**Background**

Households that furnish in traditional oak want a low three-door cabinet for the living room. The television stands on top; players, a games console and discs go behind doors. We need a stock model in the middle price range, 2,000 a year, delivered assembled.

**Goals**

- Look like oak joinery, with relief on the fronts. No handle may project and no hardware may show when the doors are shut.
- Carry a 50 kg television anywhere on top, with feet up to 1,200 mm apart, and the doors still free to open.
- Hold two players side by side, each 430 mm wide and 350 mm deep, and separately a console up to 350 mm wide.
- Have a shelf over the players for 20 kg and one over the console for 10 kg. Each adjusts over at least 100 mm in steps of at most 40 mm, and sags at most 4 mm after years of load.
- Let leads leave at the back from above and below each shelf, with plugs up to 60 mm across.
- Each door opens at least 85 degrees, whether its neighbour is open or shut. Gaps round shut doors are at most 4 mm.

**Constraints**

- At most 1,600 mm wide and 510 mm deep; top between 500 and 660 mm high for seated viewing.
- At most 60 kg empty, for two people to carry.
- Empty and unfixed, with all doors open, it stands with 10 kg hung on a door's free end. Fixed to a wall, it stays up with a 25 kg child there.
- Heated rooms, with the seasonal swing in humidity; hard floors and carpet.
- EN 14749 for domestic storage furniture.
- The maker is a general furniture factory with panel saws, CNC routers, boring machines, moulders, lathes, edge banding, veneer and case presses, upholstery and a spray line. It buys board, timber, glass, metalwork, plastics and hardware from the trade.

## Design

**What the loads and the contents ask**

Three things size this cabinet: the top's sag over the doors, the width of a player, and a child on an open door. The television is a permanent 500 N, and its worst place is the front edge over the widest bay. The shelves add 200 N and 100 N.

**One narrow bay and one double bay**

Three equal bays look natural behind three doors. Inside a 1,392 mm case with two dividers, each would be 454 mm wide. An open inset door 28 mm thick still stands about 35 mm into its opening, which leaves 419 mm, and a 430 mm player won't pass. So I leave out one divider. One door shuts a 457 mm bay; a pair shuts a 920 mm bay. Two players stand on its floor side by side and go in one at a time. Those up to 55 mm high pass under the lower hinge arms. With taller ones, the arm beside the first player takes 22 mm and the arm that the second must pass takes 34 mm, which leaves 920 - 2 x 430 - 22 - 34 = 4 mm. This sets the case's width: 12 mm less would make the bay 912 mm wide, and the second player would miss by 4 mm.

The case is 1,422 x 457 x 555 mm on a 42 mm base. The divider stands behind the gap between the left and middle doors, so it is hidden. The doors close inside the frame. Overlay doors would hide their gaps and ignore a sagging top, but they would lose the framed look of joinery and expose their edges to knocks. The price is that the top must sag less than the 3 mm gap.

**Thin boards with a rail under the top**

Boards are oak-veneered MDF, which stays flat and hardly moves with humidity. At 15 mm the top alone, simply supported over 920 mm, sags 5 x 500 x 920³ / (384 x 3,000 x 128,500) = 13 mm. At 22 mm it still sags 4 mm, and a case made of such boards gains about 10 kg, which takes it past 60 kg.

I keep 15 mm and put a rail under the top, 32 mm behind the front. A 30 x 30 mm beech rail, glued to the top, would make a beam of about 3.5 x 10⁹ N mm² with a 200 mm strip of it. Under 500 N at one point that sags 500 x 920³ / (48 x 3.5 x 10⁹) = 2.3 mm, which clears the doors only when new. Beech creeps to about 1.6 times its first sag and MDF further, so the top would come down at least 2.3 x 1.6 = 3.7 mm and jam them.

So the rail is a 30 x 30 x 2 mm steel tube, which doesn't creep. By itself it sags 500 x 920³ / (48 x 210,000 x 28,300) = 1.4 mm, so it needs no glue, only screws up into the top. The top's front edge lies 47 mm in front of the rail's middle and tilts about the back, so there it comes down 1.4 x (446 / 399)² = 1.7 mm, before the top's own bending. The tube weighs about 1.5 kg more than beech. The rail bears on the divider and in a 6 mm housing in each side, so its load doesn't hang on the screws. It is also the doors' stop: a 4 mm bumper on each door meets it.

The 6 mm back is glued into grooves on four sides and keeps the case square. Two rear rails of 25 x 20 mm lie against it.

**A long shelf that doesn't creep down**

The shelves are 20 mm MDF, 390 mm deep, which leaves 40 mm behind a player for leads. Over about 910 mm the long one sags 5 x 200 x 910³ / (384 x 3,000 x 260,000) = 2.5 mm at once, and MDF left loaded for years goes to roughly three times that. A 20 x 25 mm beech batten glued under its middle makes it about four times as stiff. With the give at the pins and across the panel, I estimate 2.6 mm after years.

Each shelf lies on four 5 mm steel pins, in recesses that stop it from sliding forward. Five holes at 32 mm pitch give 128 mm of travel. The pin rows on the divider's two faces are staggered so that the holes miss each other.

Each bay has a 70 mm opening in the back, level with the shelf's middle position. A half-round notch in the shelf's rear edge lets leads drop to it from either level.

**Doors in relief that don't swell**

A solid oak door 460 mm wide moves about 1% across the grain over the year, some 4.6 mm, and would jam in 3 mm gaps. Relief cut into veneered board exposes its core. So each door is a 22 mm veneered MDF slab with 2 mm oak edging that stands 6 mm proud in front, and a 6 mm oak facing glued into that rebate.

The facing shows four arches, each 75 mm wide. It comes in pieces (head, foot, two stiles, three muntins), so that no piece of it is glued over more than 75 mm across its grain. The head is 67 mm high; with three wider arches it would be 85 mm.

**Opening without a handle**

A push latch needs travel behind the door and is one more thing to wear. Instead the stile at the free edge hangs 14 mm over a hollow, 100 mm high and 16 mm deep, and the fingers hook behind it. An oak liner covers the cut core. It leaves 3 mm of slab behind its pocket. Its grain runs upright, so only its 56 mm width moves with the seasons.

**Hinges for a thick inset door**

Butt hinges would show. I buy concealed soft-close hinges for thick doors, with a 35 mm cup and a 95 degree opening. Their four-bar linkage carries the door forward as it turns, so the thick edge clears the case. The spring holds the door shut, so there is no catch.

Two hinges, 400 mm apart, carry a door of about 4.3 kg: 42 N x 230 / 400 = 24 N sideways at each. The outer doors take 9 mm mounting plates, which stand 18 mm high. The middle door half covers the divider and takes 0 mm plates, which stand 9 mm high.

**Base and wall straps**

Separate legs would leave the 15 mm bottom spanning between them. An oak plinth supports it along front and rear, with a cross rail under the divider. It stands 20 mm back for toes and rests on eight glides.

With the doors open, their 13.1 kg sits about 202 mm in front of the case and the other 41.4 kg about 241 mm behind its front edge. The centre of mass is then 134 mm behind that edge and 104 mm behind the front glides. A weight on a door's end acts 462 mm in front of them, so it tips at 54.5 x 104 / 462 = 12 kg. No base inside this depth holds a 25 kg child, so two 900 N nylon straps come fitted, screwed through the back into the upper rear rail. The child pulls about (25 - 12) x 9.8 x 462 / 572 = 103 N on the pair.

**Making 2,000 a year**

That is about eight a day: enough for jigs, too few for dedicated machines.

- Boards, slabs and shelves are cut and drilled on a CNC router. Blind holes leave at least 3 mm of board, and the ends of the sides and divider are bored for dowels in a jig.
- Facing heads, feet and finger pulls are routed from planed oak.
- Edging, stiles and muntins are moulded strip, sawn to length. Their eased edges are in solid oak, never in veneer.
- Rear rails, batten and plinth are planed strip, sawn and drilled in jigs.
- The steel front rail is bought cut, drilled, countersunk and powder-coated black.
- Hinges, plates, pins, dowels, screws, straps, bumpers and glides are bought.
- The boards and the oak are lacquered, with glue faces kept bare.

**Order of assembly**

1. Edge the boards. Dowel the plinth, then glue and screw it under the bottom; stick on the glides.
2. Set the lower rear rail, sides and divider on their dowels. Slide the back down its grooves and drop in the front rail.
3. Lower the top, with the upper rear rail already on it, and screw up the front rail.
4. Fit straps, hinge plates, pins and shelves, the long shelf with its batten.
5. Build the doors flat, fit their hinges, hang and adjust them.

**Check against the brief**

- Oak look, relief, no projecting handle or visible hardware: met.
- 50 kg on top: not yet shown. On a steel rail that doesn't creep, the front edge comes down an estimated 1.7 mm against a 3 mm gap, but the 15 mm top's own bending adds to that and creeps. This has to be worked out before release, and the top is still to be tested under a permanent television.
- Television feet 1,200 mm apart: met, on a 1,422 mm top.
- Two players and a console: met for the console and for players up to 55 mm high. With taller ones it isn't sure: on the floor, the second has about 4 mm to pass the hinge arm, to be tried with the bought hinges. If it sticks, the case must be made wider. The narrow bay's opening is about 414 mm between hinge arm and divider, so a 430 mm player fits only the wide bay.
- Shelf adjustment: met, 128 mm in 32 mm steps.
- Shelf sag: estimated 2.6 mm long, under 1 mm short; to be tested.
- Leads and 60 mm plugs: met through the back, 70 mm, but missed at the shelf. Its notch is only 35 mm deep, so a thicker plug that has to pass it goes through before the shelf is laid in. Either the notch is cut deeper than 60 mm, or the buyer has to agree to this.
- Doors: met, 95 degrees. The closest pass in the swing is an estimated 1.7 mm at the case's side and 1.9 mm between neighbours, to be tried on the first cabinet.
- Gaps: met, 3 mm.
- Seasonal humidity: the doors' cores hardly swell, but solid oak on one face only can bow them. A door has to be tried in dry and damp air before release.
- Size: met, 1,422 x 457 x 597 mm.
- Mass: met, 54.5 kg.
- 10 kg on a door, unfixed: met, 12 kg.
- 25 kg child, fixed: the straps have ample margin; the hinge fixings are to be tested. Their screws enter the 15 mm boards by only 11 mm. The wall fixing is the owner's.
- EN 14749: to be tested.
- Middle price: not costed.

On carpet the 2 mm glides sink in and the plinth itself bears. The glides don't level, so an uneven floor needs packing, or the case twists and the door gaps with it. That stays open: the buyer is still to say whether packing will do, or levelling glides must replace these.

design.py (build123d, millimetres) builds the pieces and their assembly, and ends with product, the parts list, where each made piece names the folder of its shop programs.

FILE: design.py
"""Three-door oak media cabinet: a dowelled case on a plinth, with inset doors on concealed hinges."""
from math import acos, atan2, degrees

from build123d import *


# Case: oak-veneered MDF with solid oak edging on the edges that show; the veneer counts as part of each board
WIDTH, DEPTH, CASE_H = 1422, 457, 555
BOARD = 15
INNER_W, INNER_H = WIDTH - 2 * BOARD, CASE_H - 2 * BOARD
EDGING = 2                                        # each board is cut this much smaller at an edged side
ROUND = 1.5                                       # eased edges; the other arrises, broken in sanding, are drawn square
FIT = 0.2                                         # play of what is glued into a housing
DECK_W, DECK_D = WIDTH - 2 * EDGING, DEPTH - EDGING
BACK_T, BACK_Y = 6, 443
GROOVE_W, GROOVE_DEPTH, BACK_PLAY = 6.5, 6, 1.5
CABLE_D = 70

# Fixings
DOWEL_D, DOWEL_L, DOWEL_PLAY = 6, 30, 0.1
DOWEL_IN = 10                                     # how far a dowel goes into a face
DOWEL_FACE, DOWEL_EDGE = DOWEL_IN + 1, DOWEL_L - DOWEL_IN + 2   # hole depths, with room for glue
DOWEL_Y = (80, 235, 390)
SCREW_D, HEAD_D, CLEAR_D = 4, 8, 4.5              # countersunk wood screws
PILOT_D, PILOT_DEPTH = 2.8, 12

# Doors: the edging stands proud of the slab's front, and a solid oak facing (head, foot, stiles, muntins) is glued into that rebate
GAP, OPEN = 3, 95
DOOR_W, DOOR_H, DOOR_T = (INNER_W - 4 * GAP) / 3, INNER_H - 2 * GAP, 28
FACING_T = 6
SLAB_W, SLAB_H, SLAB_T = DOOR_W - 2 * EDGING, DOOR_H - 2 * EDGING, DOOR_T - FACING_T
ARCHES = 4
ARCH_MARGIN, ARCH_R, ARCH_BEVEL = 32, 8, 3
ARCH_PITCH = (DOOR_W - ARCH_MARGIN) / ARCHES
ARCH_W, ARCH_H = ARCH_PITCH - ARCH_MARGIN, DOOR_H - 2 * ARCH_MARGIN
ARCH_SPRING, ARCH_FOOT = (ARCH_H - ARCH_W) / 2, ARCH_R - ARCH_H / 2   # stiles and muntins run between these heights
STILE_W, STILE_L = ARCH_MARGIN - EDGING - FIT / 2, ARCH_SPRING - ARCH_FOOT
TRENCH_DEPTH = 2                                  # the muntins are let into the slab
GRIP_W, GRIP_H, GRIP_DEPTH, GRIP_LIP = 46, 100, 16, 14   # the hollow of the oak finger pull, behind an arch's edge
PULL_WALL, PULL_T = 5, GRIP_DEPTH + 3
GRIP_X = DOOR_W - ARCH_MARGIN + GRIP_LIP - GRIP_W / 2
BUMPER_D, BUMPER_H, BUMPER_IN = 10, 4, 14

# Bays: the divider stands behind the gap between the left and the middle door
DIVIDER_X = -(DOOR_W + GAP) / 2
SHORT_BAY, LONG_BAY = (INNER_W - BOARD) / 2 + DIVIDER_X, (INNER_W - BOARD) / 2 - DIVIDER_X
SHORT_X, LONG_X = (SHORT_BAY - INNER_W) / 2, (INNER_W - LONG_BAY) / 2

FRONT_RAIL_H, REAR_RAIL_W, REAR_RAIL_H = 30, 25, 20
FRONT_RAIL_W, FRONT_RAIL_Y = 30, DOOR_T + BUMPER_H   # it bears on the divider and in a housing in each side
FRONT_RAIL_T = 2                                  # the wall of its steel tube
RAIL_R = 2.5                                      # the eased edges fit the housings and lead the back into its groove
RAIL_PLAY = 1                                     # in the rails' length and in the divider's notches
RELIEF_D = 10                                     # drilled in the corners of the divider's notches
RAIL_SCREW_X = (-620, -310, 0, 310, 620)
RAIL_DOWEL_L, RAIL_DOWEL_X = 25, RAIL_SCREW_X[::2]   # these locate the lower rear rail
RAIL_DOWEL_DEPTH = RAIL_DOWEL_L - DOWEL_IN + 1
RAIL_Y = (FRONT_RAIL_Y + FRONT_RAIL_W / 2, BACK_Y - REAR_RAIL_W / 2)

# Anti-tip straps, screwed through the back into the upper rear rail; the owner screws their free ends to the wall
STRAP_X, STRAP_PILOT_DEPTH = (-465, 465), 22
STRAP_L, STRAP_W, STRAP_T, EYELET_D, EYELET_T = 180, 20, 1.5, 14, 3

# Shelves, on 5 mm pins in rows at the 32 mm system's pitch; heights are from the middle of the case
SHELF_T, SHELF_D, SHELF_PLAY = 20, 390, 1.5
SHELF_Y, SHELF_Z = BACK_Y - SHELF_PLAY - SHELF_D, -27
PIN_D, PIN_L, PIN_DEPTH, SYSTEM = 5, 20, 11, 32
PIN_PLAY, COLLAR_D, COLLAR_T = 0.1, 8, 0.8        # the shelf's end traps the pin's collar
PIN_Z = [SHELF_Z + SYSTEM * k for k in range(-2, 3)]
SHORT_ROWS, LONG_ROWS = (76, 402), (92, 418)      # staggered, so that they miss each other in the divider
RECESS_W, RECESS_L = 6, 9
BATTEN_L, BATTEN_W, BATTEN_H = 880, 20, 25        # stiffens the long shelf from below
BATTEN_SCREW_X, BATTEN_PILOT_DEPTH = (-390, -130, 130, 390), 16

# Plinth
PLINTH_L, PLINTH_H, PLINTH_SETBACK = 1306, 40, 20
PLINTH_T = 20
CROSS_L = DEPTH - 2 * (PLINTH_SETBACK + PLINTH_T)
CROSS_X = (-(PLINTH_L - PLINTH_T) / 2, DIVIDER_X, (PLINTH_L - PLINTH_T) / 2)
PLINTH_Y = (PLINTH_SETBACK + PLINTH_T / 2, DEPTH - PLINTH_SETBACK - PLINTH_T / 2)
PLINTH_DOWEL_Z = (-10, 10)
PLINTH_SCREW_X = (-450, -150, 150, 450)
BLOCK_L, BLOCK_W, BLOCK_H = 110, 45, 20           # corner blocks
GLIDE_D, GLIDE_H, GLIDE_X = 16, 2, (-620, DIVIDER_X, -DIVIDER_X, 620)
Z_BOTTOM = GLIDE_H + PLINTH_H
Z_MID = Z_BOTTOM + CASE_H / 2
Z_FLOOR, Z_CEILING = Z_MID - INNER_H / 2, Z_MID + INNER_H / 2

# Concealed hinge: 35 mm cup with the 48/6 screw pattern, cross plate on the 37/32 system holes.
# Its x runs from the side's inner face across the shut door, its y from the case's front inward.
HINGE_Z = (-200, 200)
CUP_D, CUP_DEPTH, CUP_EDGE, CUP_SCREWS, CUP_OFFSET = 35, 12, 7, 48, 6
CUP_PILOT_DEPTH = 15
CUP_X = CUP_EDGE + CUP_D / 2
CUP_CENTRE = Vector(GAP + CUP_X, DOOR_T)
FLANGE_T, WING_T, ARM_T, ARM_SCREW_Y = 2, 3, 1.2, 18
ARM_SETTING = 2                                   # the arm's slot sets the door's depth this far each way
EURO_D, EURO_L, EURO_HOLE, EURO_DEPTH = 6.3, 14, 5, 12   # Euro screws in 5 mm system holes hold the plates
PLATE_Y = DOOR_T + 1 + 37
PLATE_H, PLATE_DROP = 18, (BOARD + GAP) / 2       # the divider takes a plate that is 9 lower
ARM_PINS = (Vector(33, 33.5), Vector(40, 24.5))   # inner link, outer link; they throw the open door clear of its neighbour and of the rail
CUP_PINS = (Vector(14.5, 28.5), Vector(20.5, 23))
LINK_L = [(c - a).length for a, c in zip(ARM_PINS, CUP_PINS)]
LINK_BOW, LINK_W, LINK_T, EYE_D = (2.7, 4.9), 10, 1.8, 4.7   # the links meet at the full opening
RIVET_D, HINGE_PLAY, CUP_PLAY = 2.5, 0.1, 0.5
THROAT = LINK_W + HINGE_PLAY
FLANGE_W, FLANGE_L, FLANGE_R, CUP_WALL = 30, 62, 6, 0.6
WING_W, WING_L, WING_R = 16, 46, 5
SADDLE_L, SADDLE_Y, ARM_SCREW_L = 50, 3, 8        # the plate's rib, which the arm straddles
ARM_TOP, NOSE_R = PLATE_H + ARM_T, 2.5
ARM_CHEEK = [(37.5, 24.5), (42.5, 24.5), (41, 38), (ARM_TOP, 58), (ARM_TOP, 98), (12.5, 98), (12.5, 50), (30.5, 30.5), (36.5, 30.5)]
ARM_HOLLOW = [(0, 15), (45, 15), (45, 29), (40.8, 29), (39.8, 37.5), (PLATE_H, 57.5), (PLATE_H, 100), (0, 100)]

UP, DOWN, FRONT = Vector(0, 0, 1), Vector(0, 0, -1), Vector(0, -1, 0)
ON_END = (Align.CENTER, Align.CENTER, Align.MIN)

# Holes, in the coordinates of the boards that have them
CASE_DOWELS = [(x, y) for x in (-(WIDTH - BOARD) / 2, DIVIDER_X, (WIDTH - BOARD) / 2) for y in DOWEL_Y]
RAIL_SCREWS = [(x, y) for y in RAIL_Y for x in RAIL_SCREW_X]
RAIL_DOWELS = [(x, RAIL_Y[1]) for x in RAIL_DOWEL_X]
STRAP_PILOTS = [(x, REAR_RAIL_W / 2, -REAR_RAIL_H / 2) for x in STRAP_X]
STRAP_HOLES = [(x, 0, (INNER_H - REAR_RAIL_H + BACK_PLAY) / 2) for x in STRAP_X]
BATTEN_PILOTS = [(x, SHELF_D / 2) for x in BATTEN_SCREW_X]
PLINTH_SCREWS = [(x, y) for y in PLINTH_Y for x in PLINTH_SCREW_X]
CORNERS = [Pos(sx * (PLINTH_L / 2 - PLINTH_T), (DEPTH + sy * CROSS_L) / 2) * Rot(Z=turn) * Pos(Y=(BLOCK_L - BLOCK_W) / 2)
           for sx, sy, turn in ((-1, -1, -45), (1, -1, 45), (1, 1, 135), (-1, 1, 225))]
BLOCK_SCREWS = [(c.position.X, c.position.Y) for c in CORNERS]
BOTTOM_PILOTS = [(x, y, -BOARD) for x, y in PLINTH_SCREWS + BLOCK_SCREWS]
PLATE_SCREWS = [(PLATE_Y, z + s * SYSTEM / 2) for z in HINGE_Z for s in (-1, 1)]
CUP_HOLES = [(CUP_X, DOOR_T, z) for z in HINGE_Z]
CUP_PILOTS = [(CUP_X + CUP_OFFSET, DOOR_T, z + s * CUP_SCREWS / 2) for z in HINGE_Z for s in (-1, 1)]
CABLE_HOLES = [(x, 0, SHELF_Z + (SHELF_T + BACK_PLAY) / 2) for x in (SHORT_X, LONG_X)]
RELIEFS = [(BOARD / 2, FRONT_RAIL_Y + FRONT_RAIL_W + RAIL_PLAY, INNER_H / 2 - FRONT_RAIL_H),
           *[(BOARD / 2, BACK_Y - REAR_RAIL_W - RAIL_PLAY, s * (INNER_H / 2 - REAR_RAIL_H - RAIL_PLAY)) for s in (1, -1)]]


def pin_holes(x, rows):
    return [(x, y, z) for y in rows for z in PIN_Z]


def plate_holes(x):
    return [(x, y, z) for y, z in PLATE_SCREWS]


def edge_dowels(x, end):
    return [(x, y, end * INNER_H / 2) for y in DOWEL_Y]


def facing(points, normal):
    """Places on a face, with z out of it."""
    return [Plane(origin=p, z_dir=normal).location for p in points]


def bore(points, normal, d, depth):
    with Locations(*facing(points, normal)):
        Hole(d / 2, depth)


def screw_holes(points, normal, d=CLEAR_D):
    with Locations(*facing(points, normal)):
        CounterSinkHole(d / 2, HEAD_D / 2, counter_sink_angle=90)


def deck_groove():
    """The stopped groove for the back, in top and bottom."""
    with BuildSketch() as groove:
        with Locations((0, BACK_Y + GROOVE_W / 2)):
            SlotCenterToCenter(INNER_W + 2 * GROOVE_DEPTH, GROOVE_W)
    return groove.sketch


def make_top():
    with BuildPart() as top:
        with Locations((0, EDGING)):
            Box(DECK_W, DECK_D, BOARD, align=(Align.CENTER, Align.MIN, Align.MIN))
        extrude(deck_groove(), GROOVE_DEPTH, mode=Mode.SUBTRACT)
        bore(CASE_DOWELS, DOWN, DOWEL_D, DOWEL_FACE)
        bore(RAIL_SCREWS, DOWN, PILOT_D, PILOT_DEPTH)
    return top.part


def make_bottom():
    with BuildPart() as bottom:
        with Locations((0, EDGING)):
            Box(DECK_W, DECK_D, BOARD, align=(Align.CENTER, Align.MIN, Align.MAX))
        extrude(deck_groove(), -GROOVE_DEPTH, mode=Mode.SUBTRACT)
        bore(CASE_DOWELS + RAIL_DOWELS, UP, DOWEL_D, DOWEL_FACE)
        bore(BOTTOM_PILOTS, DOWN, PILOT_D, PILOT_DEPTH)
    return bottom.part


def rail_housing():
    """For the front rail; it runs out at the side's upper edge."""
    with BuildSketch(Plane.YZ) as housing:
        with Locations((RAIL_Y[0], INNER_H / 2 - FRONT_RAIL_H)):
            RectangleRounded(FRONT_RAIL_W + FIT, FRONT_RAIL_H + 2 * RAIL_R, RAIL_R, align=(Align.CENTER, Align.MIN))
    return housing.sketch


def make_side(hand, rows):
    """The inner face lies at x = 0 and looks along hand."""
    with BuildPart() as side:
        with Locations((-hand * BOARD / 2, EDGING + DECK_D / 2)):
            Box(BOARD, DECK_D, INNER_H)
        with Locations((-hand * GROOVE_DEPTH / 2, BACK_Y + GROOVE_W / 2)):
            Box(GROOVE_DEPTH, GROOVE_W, INNER_H, mode=Mode.SUBTRACT)
        extrude(rail_housing(), -hand * GROOVE_DEPTH, mode=Mode.SUBTRACT)
        bore(pin_holes(0, rows), (hand, 0, 0), PIN_D, PIN_DEPTH)
        bore(plate_holes(0), (hand, 0, 0), EURO_HOLE, EURO_DEPTH)
        for end in (-1, 1):
            bore(edge_dowels(-hand * BOARD / 2, end), UP * end, DOWEL_D, DOWEL_EDGE)
    return side.part


def make_left_side():
    return make_side(1, SHORT_ROWS)


def make_right_side():
    return make_side(-1, LONG_ROWS)


def divider_outline():
    with BuildSketch(Plane.YZ) as outline:
        with Locations((BACK_Y, 0)):
            Rectangle(BACK_Y - FRONT_RAIL_Y - EDGING, INNER_H, align=(Align.MAX, Align.CENTER))
        with Locations((FRONT_RAIL_Y, INNER_H / 2)):
            Rectangle(2 * (FRONT_RAIL_W + RAIL_PLAY), 2 * FRONT_RAIL_H, mode=Mode.SUBTRACT)
        with Locations((BACK_Y, INNER_H / 2), (BACK_Y, -INNER_H / 2)):
            Rectangle(2 * (REAR_RAIL_W + RAIL_PLAY), 2 * (REAR_RAIL_H + RAIL_PLAY), mode=Mode.SUBTRACT)
    return outline.sketch


def make_divider():
    with BuildPart() as divider:
        extrude(divider_outline(), BOARD / 2, both=True)
        bore(RELIEFS, (1, 0, 0), RELIEF_D, BOARD)
        bore(pin_holes(-BOARD / 2, SHORT_ROWS), (-1, 0, 0), PIN_D, PIN_DEPTH)
        bore(pin_holes(BOARD / 2, LONG_ROWS), (1, 0, 0), PIN_D, PIN_DEPTH)
        bore(plate_holes(BOARD / 2), (1, 0, 0), EURO_HOLE, EURO_DEPTH)
        for end in (-1, 1):
            bore(edge_dowels(0, end), UP * end, DOWEL_D, DOWEL_EDGE)
    return divider.part


def make_back():
    with BuildPart() as back:
        lap = 2 * GROOVE_DEPTH - BACK_PLAY
        Box(INNER_W + lap, BACK_T, INNER_H + lap, align=(Align.CENTER, Align.MIN, Align.CENTER))
        bore(CABLE_HOLES, (0, -1, 0), CABLE_D, BACK_T)
        bore(STRAP_HOLES, (0, -1, 0), CLEAR_D, BACK_T)
    return back.part


def strip(length, w, h):
    with BuildPart() as planed:
        Box(length, w, h, align=(Align.CENTER, Align.CENTER, Align.MAX))
        fillet(planed.edges().filter_by(Axis.X), RAIL_R)
    return planed.part


def make_upper_rear_rail():
    with BuildPart() as rail:
        add(strip(INNER_W - RAIL_PLAY, REAR_RAIL_W, REAR_RAIL_H))
        screw_holes([(x, 0, -REAR_RAIL_H) for x in RAIL_SCREW_X], DOWN)
        bore(STRAP_PILOTS, (0, 1, 0), PILOT_D, STRAP_PILOT_DEPTH)
    return rail.part


def make_lower_rear_rail():
    with BuildPart() as rail:
        add(strip(INNER_W - RAIL_PLAY, REAR_RAIL_W, REAR_RAIL_H))
        bore([(x, 0, -REAR_RAIL_H) for x in RAIL_DOWEL_X], DOWN, DOWEL_D, RAIL_DOWEL_DEPTH)
    return rail.part


def make_shelf_batten():
    with BuildPart() as batten:
        add(strip(BATTEN_L, BATTEN_W, BATTEN_H))
        screw_holes([(x, 0, -BATTEN_H) for x in BATTEN_SCREW_X], DOWN)
    return batten.part


def shelf_outline(bay):
    with BuildSketch() as outline:
        with Locations((0, EDGING)):
            Rectangle(bay - 2 * SHELF_PLAY, SHELF_D - EDGING, align=(Align.CENTER, Align.MIN))
        with Locations((0, SHELF_D)):
            Circle(CABLE_D / 2, mode=Mode.SUBTRACT)   # leads drop through here
    return outline.sketch


def shelf_recesses(bay, rows):
    """The pins lie in these, so that the shelf can't slide forward."""
    with BuildSketch() as recesses:
        with Locations(*[(s * bay / 2, y - SHELF_Y) for s in (-1, 1) for y in rows]):
            SlotCenterToCenter(2 * RECESS_L, RECESS_W)
    return recesses.sketch


def make_shelf(bay, rows, pilots=()):
    with BuildPart() as shelf:
        extrude(shelf_outline(bay), SHELF_T)
        extrude(shelf_recesses(bay, rows), PIN_D / 2, mode=Mode.SUBTRACT)
        if pilots:
            bore(pilots, DOWN, PILOT_D, BATTEN_PILOT_DEPTH)
    return shelf.part


def make_short_shelf():
    return make_shelf(SHORT_BAY, SHORT_ROWS)


def make_long_shelf():
    return make_shelf(LONG_BAY, LONG_ROWS, BATTEN_PILOTS)


def make_edging(length, width, eased=0):
    """Along x, with its show face at y = 0. None, the upper or both of that face's long edges are eased."""
    with BuildPart() as edging:
        Box(length, EDGING, width, align=(Align.CENTER, Align.MIN, Align.CENTER))
        if eased:
            fillet(edging.edges().filter_by(Axis.X).group_by(Axis.Y)[0].sort_by(Axis.Z)[-eased:], ROUND)
    return edging.part


def make_front_edging():
    return make_edging(WIDTH, BOARD, 1)


def make_end_edging():
    return make_edging(DECK_D, BOARD, 1)


def make_side_edging():
    return make_edging(INNER_H, BOARD)


def make_divider_edging():
    return make_edging(INNER_H - FRONT_RAIL_H, BOARD)


def make_short_shelf_edging():
    return make_edging(SHORT_BAY - 2 * SHELF_PLAY, SHELF_T, 2)


def make_long_shelf_edging():
    return make_edging(LONG_BAY - 2 * SHELF_PLAY, SHELF_T, 2)


def make_door_side_edging():
    return make_edging(DOOR_H, DOOR_T, 2)


def make_door_end_edging():
    return make_edging(SLAB_W, DOOR_T, 2)


def grip_outline(wall=0):
    """The finger pull's hollow, or that outline grown by wall, in the door's coordinates."""
    with BuildSketch(Plane.XZ.offset(-FACING_T)) as grip:
        with Locations((GRIP_X, 0)):
            RectangleRounded(GRIP_W + 2 * wall, GRIP_H + 2 * wall, ARCH_R + wall)
    return grip.sketch


def muntin_trenches():
    """Their ends lie under the facing's head and foot."""
    with BuildSketch(Plane.XZ.offset(-FACING_T)) as trenches:
        with Locations((DOOR_W / 2, 0)), GridLocations(ARCH_PITCH, 0, ARCHES - 1, 1):
            RectangleRounded(ARCH_MARGIN + FIT, ARCH_H, ARCH_R)
    return trenches.sketch


def make_door():
    """The edged door's hinge edge lies at x = 0; turned over, the same slab is the right-hand door."""
    with BuildPart() as door:
        with Locations((DOOR_W / 2, FACING_T + SLAB_T / 2)):
            Box(SLAB_W, SLAB_T, SLAB_H)
        extrude(grip_outline(PULL_WALL + FIT / 2), -PULL_T, mode=Mode.SUBTRACT)
        extrude(muntin_trenches(), -TRENCH_DEPTH, mode=Mode.SUBTRACT)
        bore(CUP_HOLES, (0, 1, 0), CUP_D, CUP_DEPTH)
        bore(CUP_PILOTS, (0, 1, 0), PILOT_D, CUP_PILOT_DEPTH)
    return door.part


def make_finger_pull():
    with BuildPart() as pull:
        extrude(grip_outline(PULL_WALL), -PULL_T)
        extrude(grip_outline(), -GRIP_DEPTH, mode=Mode.SUBTRACT)
    return pull.part


def arch_outlines():
    with BuildSketch(Plane.XZ) as arches:
        with GridLocations(ARCH_PITCH, 0, ARCHES, 1):
            with Locations((0, -ARCH_W / 4)):
                Rectangle(ARCH_W, ARCH_H - ARCH_W / 2)
            with Locations((0, ARCH_SPRING)):
                Circle(ARCH_W / 2)
        fillet(arches.vertices().group_by(Axis.Y)[0], ARCH_R)
    return arches.sketch


def make_facing_rail(z, keep):
    """What lies above or below z of a frame round the bevelled arches."""
    with BuildPart() as rail:
        Box(SLAB_W - FIT, FACING_T, SLAB_H - FIT, align=(Align.CENTER, Align.MIN, Align.CENTER))
        extrude(arch_outlines(), -FACING_T, mode=Mode.SUBTRACT)
        front = rail.faces().sort_by(Axis.Y)[0]
        chamfer([e for w in front.inner_wires() for e in w.edges()], ARCH_BEVEL)
        split(bisect_by=Plane.XY.offset(z), keep=keep)
    return rail.part


def make_arch_facing():
    return make_facing_rail(ARCH_SPRING, Keep.TOP)


def make_facing_foot():
    return make_facing_rail(ARCH_FOOT, Keep.BOTTOM)

def make_moulding(width, thickness, bevels):
    """Upright, with its face at y = 0. The right one or both of that face's edges are bevelled."""
    with BuildPart() as moulding:
        Box(width, thickness, STILE_L, align=(Align.CENTER, Align.MIN, Align.CENTER))
        chamfer(moulding.edges().filter_by(Axis.Z).group_by(Axis.Y)[0].sort_by(Axis.X)[-bevels:], ARCH_BEVEL)
    return moulding.part


def make_facing_stile():
    return make_moulding(STILE_W, FACING_T, 1)

def make_facing_muntin():
    return make_moulding(ARCH_MARGIN, FACING_T + TRENCH_DEPTH, 2)


def plinth_dowels(inward):
    return [(x, inward * PLINTH_T / 2, z) for x in CROSS_X for z in PLINTH_DOWEL_Z]


def make_plinth(inward):
    with BuildPart() as rail:
        Box(PLINTH_L, PLINTH_T, PLINTH_H)
        bore(plinth_dowels(inward), (0, inward, 0), DOWEL_D, DOWEL_FACE)
        screw_holes([(x, 0, -PLINTH_H / 2) for x in PLINTH_SCREW_X], DOWN)
    return rail.part


def make_front_plinth():
    return make_plinth(1)


def make_rear_plinth():
    return make_plinth(-1)


def cross_dowels(end):
    return [(0, end * CROSS_L / 2, z) for z in PLINTH_DOWEL_Z]


def make_cross_rail():
    with BuildPart() as rail:
        Box(PLINTH_T, CROSS_L, PLINTH_H)
        for end in (-1, 1):
            bore(cross_dowels(end), (0, end, 0), DOWEL_D, DOWEL_EDGE)
    return rail.part


def make_corner_block():
    with BuildPart() as block:
        with BuildSketch():
            Trapezoid(BLOCK_L, BLOCK_W, 45, rotation=180)
        extrude(amount=-BLOCK_H)
        screw_holes([(0, 0, -BLOCK_H)], DOWN)
    return block.part


# Bought pieces

def make_front_rail():
    """A square steel tube; the screws pass through both walls."""
    with BuildPart() as rail:
        with BuildSketch(Plane.YZ):
            with Locations((0, -FRONT_RAIL_H / 2)):
                RectangleRounded(FRONT_RAIL_W, FRONT_RAIL_H, RAIL_R)
                Rectangle(FRONT_RAIL_W - 2 * FRONT_RAIL_T, FRONT_RAIL_H - 2 * FRONT_RAIL_T, mode=Mode.SUBTRACT)
        extrude(amount=(INNER_W + 2 * GROOVE_DEPTH - RAIL_PLAY) / 2, both=True)
        screw_holes([(x, 0, -FRONT_RAIL_H) for x in RAIL_SCREW_X], DOWN)
    return rail.part


def make_hinge_cup():
    """The origin is the middle of the cup, on the door's inner face."""
    pins = [p - CUP_CENTRE for p in CUP_PINS]
    with BuildPart() as cup:
        with BuildSketch(Plane.XZ):
            Circle((CUP_D - CUP_PLAY) / 2)
        extrude(amount=CUP_DEPTH - CUP_WALL)
        with BuildSketch(Plane.XZ):
            with Locations((CUP_OFFSET - 1, 0)):
                RectangleRounded(FLANGE_W, FLANGE_L, FLANGE_R)
        extrude(amount=-FLANGE_T)
        with Locations(pins[0]):
            Cylinder(EYE_D / 2, LINK_W + 4)
        with BuildSketch(Plane.XZ.offset(CUP_DEPTH - 2 * CUP_WALL)):   # the bowl for the arm, the throat for the links
            Circle((CUP_D - CUP_PLAY) / 2 - CUP_WALL)
            with Locations((-CUP_D / 2, THROAT / 2 + CUP_D / 2), (-CUP_D / 2, -THROAT / 2 - CUP_D / 2)):
                Rectangle(CUP_D, CUP_D, mode=Mode.SUBTRACT)
        extrude(amount=-2 * CUP_DEPTH, mode=Mode.SUBTRACT)
        with Locations(*pins):
            Cylinder(RIVET_D / 2, LINK_W + 2)
        screw_holes([(CUP_OFFSET, FLANGE_T, s * CUP_SCREWS / 2) for s in (-1, 1)], (0, 1, 0))
    return cup.part


def make_link(k):
    with BuildPart() as link:
        with BuildSketch():
            with BuildLine(mode=Mode.PRIVATE) as spine:
                ThreePointArc((0, 0), (LINK_L[k] / 2, LINK_BOW[k]), (LINK_L[k], 0))
            SlotArc(spine.edge(), LINK_T)
            with Locations((0, 0), (LINK_L[k], 0)):
                Circle(EYE_D / 2)
                Circle((RIVET_D + HINGE_PLAY) / 2, mode=Mode.SUBTRACT)
        extrude(amount=LINK_W / 2, both=True)
    return link.part


def make_hinge_arm():
    """A cranked channel; the closing spring and the damper inside it are left undrawn"""
    with BuildPart() as arm:
        with BuildSketch():
            Polygon(*ARM_CHEEK, align=None)
            with Locations(ARM_PINS[1]):
                Circle(NOSE_R)
        extrude(amount=THROAT / 2 + ARM_T, both=True)
        with BuildSketch():
            Polygon(*ARM_HOLLOW, align=None)
        extrude(amount=THROAT / 2, both=True, mode=Mode.SUBTRACT)
        with Locations(*ARM_PINS):
            Cylinder(RIVET_D / 2, THROAT + ARM_T)
        with Locations(*facing([(ARM_TOP, PLATE_Y)], (1, 0, 0))):   # the screw that sets the side gap
            Cylinder(3.5, 2, align=ON_END)
        with BuildSketch(Plane.YZ.offset(PLATE_H)):
            with Locations((PLATE_Y + ARM_SCREW_Y, 0)):
                SlotCenterToCenter(2 * ARM_SETTING, CLEAR_D)
        extrude(amount=ARM_T, mode=Mode.SUBTRACT)
    return arm.part


def make_hinge_plate(height):
    """The cam that sets the door's height is left undrawn"""
    with BuildPart() as plate:
        with BuildSketch(Plane.YZ):
            RectangleRounded(WING_W, WING_L, WING_R)
        extrude(amount=WING_T)
        with Locations((height / 2, SADDLE_Y)):
            Box(height, SADDLE_L, LINK_W)
        screw_holes([(WING_T, 0, s * SYSTEM / 2) for s in (-1, 1)], (1, 0, 0), EURO_D + 0.2)
        bore([(height, ARM_SCREW_Y)], (1, 0, 0), SCREW_D, ARM_SCREW_L)
    return plate.part


def make_dowel(length):   # without its flutes
    with BuildPart() as dowel:
        Cylinder((DOWEL_D - DOWEL_PLAY) / 2, length, align=ON_END)
        chamfer(dowel.edges().filter_by(GeomType.CIRCLE), 0.5)
    return dowel.part


def make_shelf_pin():
    with BuildPart() as pin:
        Cylinder((PIN_D - PIN_PLAY) / 2, PIN_L, align=ON_END)
        chamfer(pin.edges().filter_by(GeomType.CIRCLE), 0.5)
        with Locations((0, 0, PIN_L / 2)):
            Cylinder(COLLAR_D / 2, COLLAR_T, align=ON_END)
    return pin.part


def make_strap():
    """It hangs from its upper eyelet, against y = 0."""
    eyelets = [(0, EYELET_T, z) for z in (0, -STRAP_L)]
    with BuildPart() as strap:
        with Locations((0, STRAP_T / 2, -STRAP_L / 2)):
            Box(STRAP_W, STRAP_T, STRAP_L + STRAP_W)
        with Locations(*facing(eyelets, (0, -1, 0))):
            Cylinder(EYELET_D / 2, EYELET_T, align=ON_END)
        screw_holes(eyelets, (0, 1, 0))
    return strap.part


def make_turned(*profile):
    with BuildPart() as turned:
        with BuildSketch(Plane.XZ):
            Polygon(*profile, align=None)
        revolve(axis=Axis.Z)
    return turned.part


def make_wood_screw(length):
    r = SCREW_D / 2
    return make_turned((0, 0), (0, -length), (0.15, -length), (r, 1.2 * SCREW_D - length), (r, -r), (HEAD_D / 2, 0))


def make_euro_screw():
    r = EURO_D / 2
    return make_turned((0, 0), (0, -EURO_L), (EURO_HOLE / 2, -EURO_L), (r, 1 - EURO_L), (r, r - HEAD_D / 2), (HEAD_D / 2, 0))


def make_arm_screw():
    return make_turned((0, -ARM_SCREW_L), (2, -ARM_SCREW_L), (2, 0), (4, 0), (4, 1.3), (2.45, 3.1), (0, 3.1))   # ISO 7045 M4


def make_foot(d, h):
    return make_turned((0, 0), (0, -h), (0.42 * d, -h), (d / 2, 0))


def heading(v):
    return degrees(atan2(v.Y, v.X))


def linkage(angle):
    """The hinge's four-bar with the door opened by angle: where the two cup pins lie."""
    span = (CUP_PINS[1] - CUP_PINS[0]).rotate(Axis.Z, -angle)
    base = ARM_PINS[1] - span - ARM_PINS[0]
    corner = acos((LINK_L[0] ** 2 + base.length ** 2 - LINK_L[1] ** 2) / (2 * LINK_L[0] * base.length))
    pin = ARM_PINS[0] + base.normalized().rotate(Axis.Z, -degrees(corner)) * LINK_L[0]
    return pin, pin + span


if __name__ == "__main__":
    open_pins = linkage(OPEN)
    swing = Pos(open_pins[0]) * Rot(Z=-OPEN) * Pos(-CUP_PINS[0])
    links = [Pos(a) * Rot(Z=heading(c - a)) for a, c in zip(ARM_PINS, open_pins)]
    hands = (1, 1, -1)
    turned = [Rot(Y=90 - 90 * hand) for hand in hands]
    jambs = [Pos(x, 0, Z_MID) * t for x, t in zip((-INNER_W / 2, DIVIDER_X - GAP / 2, INNER_W / 2), turned)]
    doors = [jamb * swing * Pos(X=GAP) for jamb in jambs]
    fronts = [d * Pos(X=DOOR_W / 2) * t for d, t in zip(doors, turned)]
    stiles = [f * Pos(Z=ARCH_FOOT + STILE_L / 2) for f in fronts]
    hinges = [jamb * Pos(Z=z) for jamb in jambs for z in HINGE_Z]
    plates = [h * Pos(PLATE_DROP if k // 2 == 1 else 0, PLATE_Y) for k, h in enumerate(hinges)]
    pins = [(x + s * (bay / 2 + PIN_L / 2), y, -s) for x, bay, rows in ((SHORT_X, SHORT_BAY, SHORT_ROWS), (LONG_X, LONG_BAY, LONG_ROWS))
            for s in (-1, 1) for y in rows]
    z_plinth = GLIDE_H + PLINTH_H / 2
    flip, to_x, to_y = Rot(X=180), Rot(Y=90), Rot(X=-90)
    decks = [Pos(Z=Z_MID) * Rot(Y=turn) * Pos(Z=(CASE_H - BOARD) / 2) for turn in (180, 0)]
    shelves = [Pos(x, SHELF_Y, Z_MID + SHELF_Z) for x in (SHORT_X, LONG_X)]
    straps = [Pos(x, BACK_Y + BACK_T, Z_CEILING - REAR_RAIL_H / 2) for x in STRAP_X]

    door, pull, cross_rail, block = make_door(), make_finger_pull(), make_cross_rail(), make_corner_block()
    arch_facing, foot, stile, muntin = make_arch_facing(), make_facing_foot(), make_facing_stile(), make_facing_muntin()
    front_edging, end_edging, side_edging = make_front_edging(), make_end_edging(), make_side_edging()
    door_side_edging, door_end_edging = make_door_side_edging(), make_door_end_edging()
    cup, arm, inner_link, outer_link = make_hinge_cup(), make_hinge_arm(), make_link(0), make_link(1)
    high_plate, low_plate = make_hinge_plate(PLATE_H), make_hinge_plate(PLATE_H - PLATE_DROP)
    dowel, rail_dowel = make_dowel(DOWEL_L), make_dowel(RAIL_DOWEL_L)
    shelf_pin, euro_screw, strap = make_shelf_pin(), make_euro_screw(), make_strap()
    screw = {length: make_wood_screw(length) for length in (16, 30, 40, 50)}
    arm_screw, glide, bumper = make_arm_screw(), make_foot(GLIDE_D, GLIDE_H), make_foot(BUMPER_D, BUMPER_H)

    assembly = Compound(children=[
        Pos(Z=Z_FLOOR) * make_bottom(),  # Bottom-1
        Pos(Z=Z_CEILING) * make_top(),  # Top-1
        Pos(-INNER_W / 2, 0, Z_MID) * make_left_side(),  # Left side-1
        Pos(INNER_W / 2, 0, Z_MID) * make_right_side(),  # Right side-1
        Pos(DIVIDER_X, 0, Z_MID) * make_divider(),  # Divider-1
        Pos(0, BACK_Y, Z_MID - BACK_PLAY / 2) * make_back(),  # Back-1
        Pos(0, RAIL_Y[0], Z_CEILING) * make_front_rail(),  # Front rail-1
        Pos(0, RAIL_Y[1], Z_CEILING) * make_upper_rear_rail(),  # Upper rear rail-1
        Pos(0, RAIL_Y[1], Z_FLOOR + REAR_RAIL_H) * make_lower_rear_rail(),  # Lower rear rail-1
        shelves[0] * make_short_shelf(),  # Short shelf-1
        shelves[1] * make_long_shelf(),  # Long shelf-1
        shelves[1] * Pos(Y=SHELF_D / 2) * make_shelf_batten(),  # Shelf batten-1
        *[d * front_edging for d in decks],  # Front edging
        *[Pos(s * WIDTH / 2, EDGING + DECK_D / 2) * d * Rot(Z=90 * s * way) * end_edging for d, way in zip(decks, (-1, 1)) for s in (-1, 1)],  # End edging
        *[Pos(s * (WIDTH - BOARD) / 2, 0, Z_MID) * to_x * side_edging for s in (-1, 1)],  # Side edging
        Pos(DIVIDER_X, FRONT_RAIL_Y, Z_MID - FRONT_RAIL_H / 2) * to_x * make_divider_edging(),  # Divider edging-1
        shelves[0] * Pos(Z=SHELF_T / 2) * make_short_shelf_edging(),  # Short shelf edging-1
        shelves[1] * Pos(Z=SHELF_T / 2) * make_long_shelf_edging(),  # Long shelf edging-1
        Pos(0, PLINTH_Y[0], z_plinth) * make_front_plinth(),  # Front plinth-1
        Pos(0, PLINTH_Y[1], z_plinth) * make_rear_plinth(),  # Rear plinth-1
        *[Pos(x, DEPTH / 2, z_plinth) * cross_rail for x in CROSS_X],  # Cross rail
        *[Pos(Z=Z_BOTTOM) * c * block for c in CORNERS],  # Corner block
        *[d * door for d in doors],  # Door
        *[f * Rot(Y=turn) * Pos(0, DOOR_T / 2, DOOR_H / 2) * to_y * door_end_edging for f in fronts for turn in (0, 180)],  # Door end edging
        *[f * Rot(Y=turn) * Pos(0, DOOR_T / 2, DOOR_W / 2) * to_y * door_side_edging for f in fronts for turn in (90, 270)],  # Door side edging
        *[d * pull for d in doors],  # Finger pull
        *[f * arch_facing for f in fronts],  # Arch facing
        *[f * foot for f in fronts],  # Facing foot
        *[s * Rot(Y=turn) * Pos(X=ARCH_MARGIN - (DOOR_W + STILE_W) / 2) * stile for s in stiles for turn in (0, 180)],  # Facing stile
        *[s * place * muntin for s in stiles for place in GridLocations(ARCH_PITCH, 0, ARCHES - 1, 1)],  # Facing muntin
        *[h * swing * Pos(CUP_CENTRE) * cup for h in hinges],  # Hinge cup
        *[h * links[0] * inner_link for h in hinges],  # Inner link
        *[h * links[1] * outer_link for h in hinges],  # Outer link
        *[h * arm for h in hinges],  # Hinge arm
        *[p * high_plate for p in plates[:2] + plates[4:]],  # High hinge plate
        *[p * low_plate for p in plates[2:4]],  # Low hinge plate
        *[h * Pos(ARM_TOP, PLATE_Y + ARM_SCREW_Y) * to_x * arm_screw for h in hinges],  # Arm screw
        *[p * Pos(WING_T, 0, s * SYSTEM / 2) * to_x * euro_screw for p in plates for s in (-1, 1)],  # Plate screw
        *[d * Pos(x, y + FLANGE_T, z) * to_y * screw[16] for d in doors for x, y, z in CUP_PILOTS],  # Cup screw
        *[d * Pos(DOOR_W - BUMPER_IN, DOOR_T, s * (DOOR_H / 2 - BUMPER_IN)) * Rot(X=90) * bumper for d, s in zip(doors, hands)],  # Bumper
        *[Pos(x, y, Z_MID + SHELF_Z) * Rot(Y=90 * s) * shelf_pin for x, y, s in pins],  # Shelf pin
        *[Pos(x, y, Z_FLOOR - DOWEL_IN) * dowel for x, y in CASE_DOWELS],  # Dowel
        *[Pos(x, y, Z_CEILING + DOWEL_IN) * flip * dowel for x, y in CASE_DOWELS],  # Dowel
        *[Pos(x, DEPTH / 2 - s * (CROSS_L / 2 + DOWEL_IN), z_plinth + z) * Rot(X=-90 * s) * dowel for s in (1, -1) for x in CROSS_X for z in PLINTH_DOWEL_Z],  # Dowel
        *[Pos(x, y, Z_FLOOR - DOWEL_IN) * rail_dowel for x, y in RAIL_DOWELS],  # Rail dowel
        *[shelves[1] * Pos(x, y, -BATTEN_H) * flip * screw[40] for x, y in BATTEN_PILOTS],  # Batten screw
        *[s * strap for s in straps],  # Anti-tip strap
        *[s * Pos(Y=EYELET_T) * to_y * screw[30] for s in straps],  # Strap screw
        *[Pos(x, RAIL_Y[0], Z_CEILING - FRONT_RAIL_H) * flip * screw[40] for x in RAIL_SCREW_X],  # Front rail screw
        *[Pos(x, RAIL_Y[1], Z_CEILING - REAR_RAIL_H) * flip * screw[30] for x in RAIL_SCREW_X],  # Rear rail screw
        *[Pos(x, y, Z_BOTTOM - BLOCK_H) * flip * screw[30] for x, y in BLOCK_SCREWS],  # Block screw
        *[Pos(x, y, GLIDE_H) * flip * screw[50] for x, y in PLINTH_SCREWS],  # Plinth screw
        *[Pos(x, y, GLIDE_H) * glide for y in PLINTH_Y for x in GLIDE_X],  # Glide
    ])

    def copies(name, first, last):
        return [f"{name}-{k}" for k in range(first, last + 1)]

    def put(names, way, travel):
        return {"put": names, "from": list(way), "travel": travel}

    def point(place, at=(0, 0, 0)):
        return list((place * Pos(at)).position)

    def made(folder, material, finish="oak"):
        return {"folder": folder, "material": material, "finish": finish}

    def edged(board, *steps):
        """Builds a board aside, under its own name: the edging of its ends and front, then any further steps."""
        front, *ends = edgings[board]
        return {"group": board, "steps": [{"put": [board]}, *[put([end], [s, 0, 0], 10) for end, s in zip(ends, (-1, 1))], put([front], FRONT, 10), *steps]}

    uprights = ["Left side-1", "Divider-1", "Right side-1"]
    edgings = {"Bottom-1": ["Front edging-1", "End edging-1", "End edging-2"], "Top-1": ["Front edging-2", "End edging-3", "End edging-4"],
               "Left side-1": ["Side edging-1"], "Right side-1": ["Side edging-2"], "Divider-1": ["Divider edging-1"],
               "Short shelf-1": ["Short shelf edging-1"], "Long shelf-1": ["Long shelf edging-1"]}
    plate_names = copies("High hinge plate", 1, 2) + copies("Low hinge plate", 1, 2) + copies("High hinge plate", 3, 4)
    hinge = {"bought": "concealed soft-close hinge for thick doors, 35 mm cup, 95 degrees, half crank", "finish": "nickel", "material": "steel DC01"}
    # The door's joint is counted against the outer link, which itself turns while the door shuts by 95 degrees.
    shut = round(OPEN + heading(open_pins[1] - ARM_PINS[1]) - heading(CUP_PINS[1] - ARM_PINS[1]), 1)
    names = ("left door", "middle door", "right door")
    bodies, joints, loops, stops, door_joins, hanging = {"case": []}, [], [], [], [], []
    for i, (name, hand) in enumerate(zip(names, hands)):
        n, axis, pair = i + 1, [0, 0, hand], (2 * i + 1, 2 * i + 2)
        cup_screws, inward = copies("Cup screw", 4 * i + 1, 4 * n), Vector(point(doors[i], (0, 1, 0))) - doors[i].position
        across = Vector(point(fronts[i], (1, 0, 0))) - fronts[i].position
        rim = copies("Door end edging", *pair) + copies("Door side edging", *pair)
        rails = [f"Arch facing-{n}", f"Facing foot-{n}"]
        bars = copies("Facing stile", *pair) + copies("Facing muntin", (ARCHES - 1) * i + 1, (ARCHES - 1) * n)
        glued = [*rim, f"Finger pull-{n}", *rails, *bars, f"Bumper-{n}"]
        door_joins += [[piece, f"Door-{n}", "glue"] for piece in glued]
        bodies[name] = [f"Door-{n}", *glued, *copies("Hinge cup", *pair), *cup_screws]
        for k in pair:
            for j, link in enumerate(("Inner link", "Outer link")):
                body = f"{link.lower()} {k}"
                bodies[body] = [f"{link}-{k}"]
                joints.append({"name": body, "type": "hinge", "on": "case", "moves": body, "at": point(hinges[k - 1], ARM_PINS[j]), "axis": axis})
                pin = {"at": point(hinges[k - 1], open_pins[j]), "axis": axis}
                if (k, j) == (pair[0], 1):
                    joints.append({"name": name, "type": "hinge", "on": body, "moves": name, **pin, "range": [0, shut],
                                   "holds_by": [f"Hinge cup-{k}", f"Outer link-{k}"]})
                else:
                    loops.append({"between": [body, name], **pin})
        stops += [{"joint": name, "at": 0, "between": [f"Inner link-{pair[0]}", f"Outer link-{pair[0]}"]},
                  {"joint": name, "at": shut, "between": [f"Bumper-{n}", "Front rail-1"]}]
        hanging += [{"group": name, "steps": [
            {"put": [f"Door-{n}"]}, *[put([edging], way, 10) for edging, way in zip(rim, (UP, DOWN, across, -across))],
            put([f"Finger pull-{n}"], -inward, 30), put(rails, -inward, 20), put(bars, -inward, 20),
            *[put([f"{part}-{k}" for part in ("Hinge cup", "Inner link", "Outer link", "Hinge arm")], inward, 40) for k in pair],
            put(cup_screws, inward, 25), put([f"Bumper-{n}"], inward, 10)]},
            put(["@" + name], FRONT, 110), put(copies("Arm screw", *pair), [hand, 0, 0], 60)]

    product = {
        "name": "Three-door oak media cabinet",
        "yearly": 2000,

        "pieces": {
            "Top": made("top", "MDF"), "Bottom": made("bottom", "MDF"), "Back": made("back", "MDF"),
            "Left side": made("left_side", "MDF"), "Right side": made("right_side", "MDF"), "Divider": made("divider", "MDF"),
            "Short shelf": made("short_shelf", "MDF"), "Long shelf": made("long_shelf", "MDF"),
            "Door": made("door", "MDF"), "Shelf batten": made("shelf_batten", "beech"),
            **{name: made(name.lower().replace(" ", "_"), "oak") for name in (
                "Arch facing", "Facing foot", "Facing stile", "Facing muntin", "Finger pull", "Door side edging", "Door end edging",
                "Front edging", "End edging", "Side edging", "Divider edging", "Short shelf edging", "Long shelf edging")},
            "Corner block": made("corner_block", "beech", "beech"),
            "Upper rear rail": made("upper_rear_rail", "beech"), "Lower rear rail": made("lower_rear_rail", "beech"),
            "Front plinth": made("front_plinth", "oak"), "Rear plinth": made("rear_plinth", "oak"), "Cross rail": made("cross_rail", "oak"),
            "Front rail": {"bought": "square steel tube 30 x 30 x 2, 1403 mm long, drilled, countersunk and powder-coated black",
                           "finish": "black plastic", "material": "mild steel S235"},
            "Hinge cup": hinge, "Inner link": hinge, "Outer link": hinge, "Hinge arm": hinge,
            **{name: {"bought": f"cross mounting plate for a concealed hinge, 37/32, {distance} mm", "finish": "nickel", "material": "zinc",
                      "threads": [{"male": False, "d": 4, "pitch": 0.7, "from": [h, ARM_SCREW_Y, 0], "to": [h - ARM_SCREW_L, ARM_SCREW_Y, 0]}]}
               for name, distance, h in (("High hinge plate", 9, PLATE_H), ("Low hinge plate", 0, PLATE_H - PLATE_DROP))},
            "Arm screw": {"bought": "ISO7045 M4x8"},
            "Plate screw": {"bought": "Euro screw 6.3 x 14, countersunk", "finish": "nickel", "material": "cold-heading steel C10C",
                            "threads": [{"male": True, "d": EURO_D, "pitch": -2.2, "from": [0, 0, -1], "to": [0, 0, -EURO_L]}]},
            "Cup screw": {"bought": "WOOD 4x16"},
            "Rear rail screw": {"bought": "WOOD 4x30"}, "Block screw": {"bought": "WOOD 4x30"}, "Strap screw": {"bought": "WOOD 4x30"},
            "Front rail screw": {"bought": "WOOD 4x40"}, "Batten screw": {"bought": "WOOD 4x40"}, "Plinth screw": {"bought": "WOOD 4x50"},
            "Dowel": {"bought": "fluted beech dowel 6 x 30", "finish": "beech", "material": "beech"},
            "Rail dowel": {"bought": "fluted beech dowel 6 x 25", "finish": "beech", "material": "beech"},
            "Anti-tip strap": {"bought": "furniture anti-tip strap, nylon webbing 20 x 200 with steel eyelets, 900 N", "finish": "black plastic", "material": "PA6"},
            "Shelf pin": {"bought": "shelf pin with collar, 5 x 20", "finish": "nickel", "material": "mild steel S235"},
            "Bumper": {"bought": "FOOT 10x4", "finish": "clear"},
            "Glide": {"bought": "FOOT 16x2"},
        },
        "bodies": bodies,
        "joins": [
            *[[f"Dowel-{k + 1}", panel, "glue"] for k in range(18) for panel in (("Bottom-1", "Top-1")[k // 9], uprights[k % 9 // 3])],
            *[[f"Dowel-{k + 19}", rail, "glue"] for k in range(12) for rail in (("Front plinth-1", "Rear plinth-1")[k // 6], f"Cross rail-{k % 6 // 2 + 1}")],
            *[[f"Rail dowel-{k + 1}", piece, "glue"] for k in range(3) for piece in ("Bottom-1", "Lower rear rail-1")],
            *[["Back-1", piece, "glue"] for piece in ("Bottom-1", "Top-1", *uprights, "Lower rear rail-1")],
            *[["Front rail-1", panel, "rests"] for panel in uprights],
            ["Upper rear rail-1", "Top-1", "glue"], ["Lower rear rail-1", "Bottom-1", "glue"], ["Shelf batten-1", "Long shelf-1", "glue"],
            ["Front plinth-1", "Bottom-1", "glue"], ["Rear plinth-1", "Bottom-1", "glue"],
            *[[edging, board, "glue"] for board in edgings for edging in edgings[board]],
            *[[f"Corner block-{k + 1}", rail, "glue"] for k, end in enumerate((1, 3, 3, 1))
              for rail in (("Front plinth-1", "Rear plinth-1")[k // 2], f"Cross rail-{end}")],
            *[[f"Glide-{k + 1}", ("Front plinth-1", "Rear plinth-1")[k // 4], "glue"] for k in range(8)],
            *[[("Short shelf-1", "Long shelf-1")[k // 4], f"Shelf pin-{k + 1}", "rests"] for k in range(8)],
            *door_joins,
        ],
        "joints": joints,
        "loops": loops,
        "stops": stops,
        "order": [
            edged("Bottom-1"), {"put": ["@Bottom-1"]},
            {"group": "plinth", "steps": [
                {"put": ["Front plinth-1"]}, put(copies("Dowel", 19, 24), [0, 1, 0], 20), put(copies("Cross rail", 1, 3), [0, 1, 0], 30),
                put(copies("Dowel", 25, 30), [0, 1, 0], 30), put(["Rear plinth-1"], [0, 1, 0], 20), put(copies("Corner block", 1, 4), UP, 30)]},
            put(["@plinth"], DOWN, 20), put(copies("Plinth screw", 1, 8) + copies("Block screw", 1, 4), DOWN, 60), put(copies("Glide", 1, 8), DOWN, 10),
            put(copies("Dowel", 1, 9) + copies("Rail dowel", 1, 3), UP, 20), put(["Lower rear rail-1"], UP, 20),
            *[step for panel in uprights for step in (edged(panel), put(["@" + panel], UP, 40))],
            put(["Back-1"], UP, CASE_H), put(["Front rail-1"], UP, 40), put(copies("Dowel", 10, 18), UP, 30),
            edged("Top-1", put(["Upper rear rail-1"], DOWN, 20), put(copies("Rear rail screw", 1, 5), DOWN, 50)),
            put(["@Top-1"], UP, 50), put(copies("Front rail screw", 1, 5), DOWN, 50),
            put(copies("Anti-tip strap", 1, 2), -FRONT, 20), put(copies("Strap screw", 1, 2), -FRONT, 40),
            put(plate_names[:4], [1, 0, 0], 20), put(copies("Plate screw", 1, 8), [1, 0, 0], 20),
            put(plate_names[4:], [-1, 0, 0], 20), put(copies("Plate screw", 9, 12), [-1, 0, 0], 20),
            put(copies("Shelf pin", 1, 2) + copies("Shelf pin", 5, 6), [1, 0, 0], 20),
            put(copies("Shelf pin", 3, 4) + copies("Shelf pin", 7, 8), [-1, 0, 0], 20),
            edged("Short shelf-1"), edged("Long shelf-1", put(["Shelf batten-1"], DOWN, 20), put(copies("Batten screw", 1, 4), DOWN, 50)),
            *[{"put": [shelf], "path": [[0, 0, 10], [0, -DEPTH, 0]]} for shelf in ("@Short shelf-1", "@Long shelf-1")],
            *hanging,
        ],
        "show": [
            {"move": {"left door": shut}, "seconds": 1.3},
            {"move": {"middle door": shut, "right door": shut}, "seconds": 1.5},
            {"move": {}, "seconds": 0.7},
            {"move": {"left door": 0}, "seconds": 1.2},
            {"move": {"middle door": 0, "right door": 0}, "seconds": 1.3},
        ],
        "carries": [{"on": ["Top-1"], "newtons": 500}, {"on": ["Long shelf-1"], "newtons": 200}, {"on": ["Short shelf-1"], "newtons": 100}],
        "spec": {"size": [None, None, 597], "grams": 54500},
    }
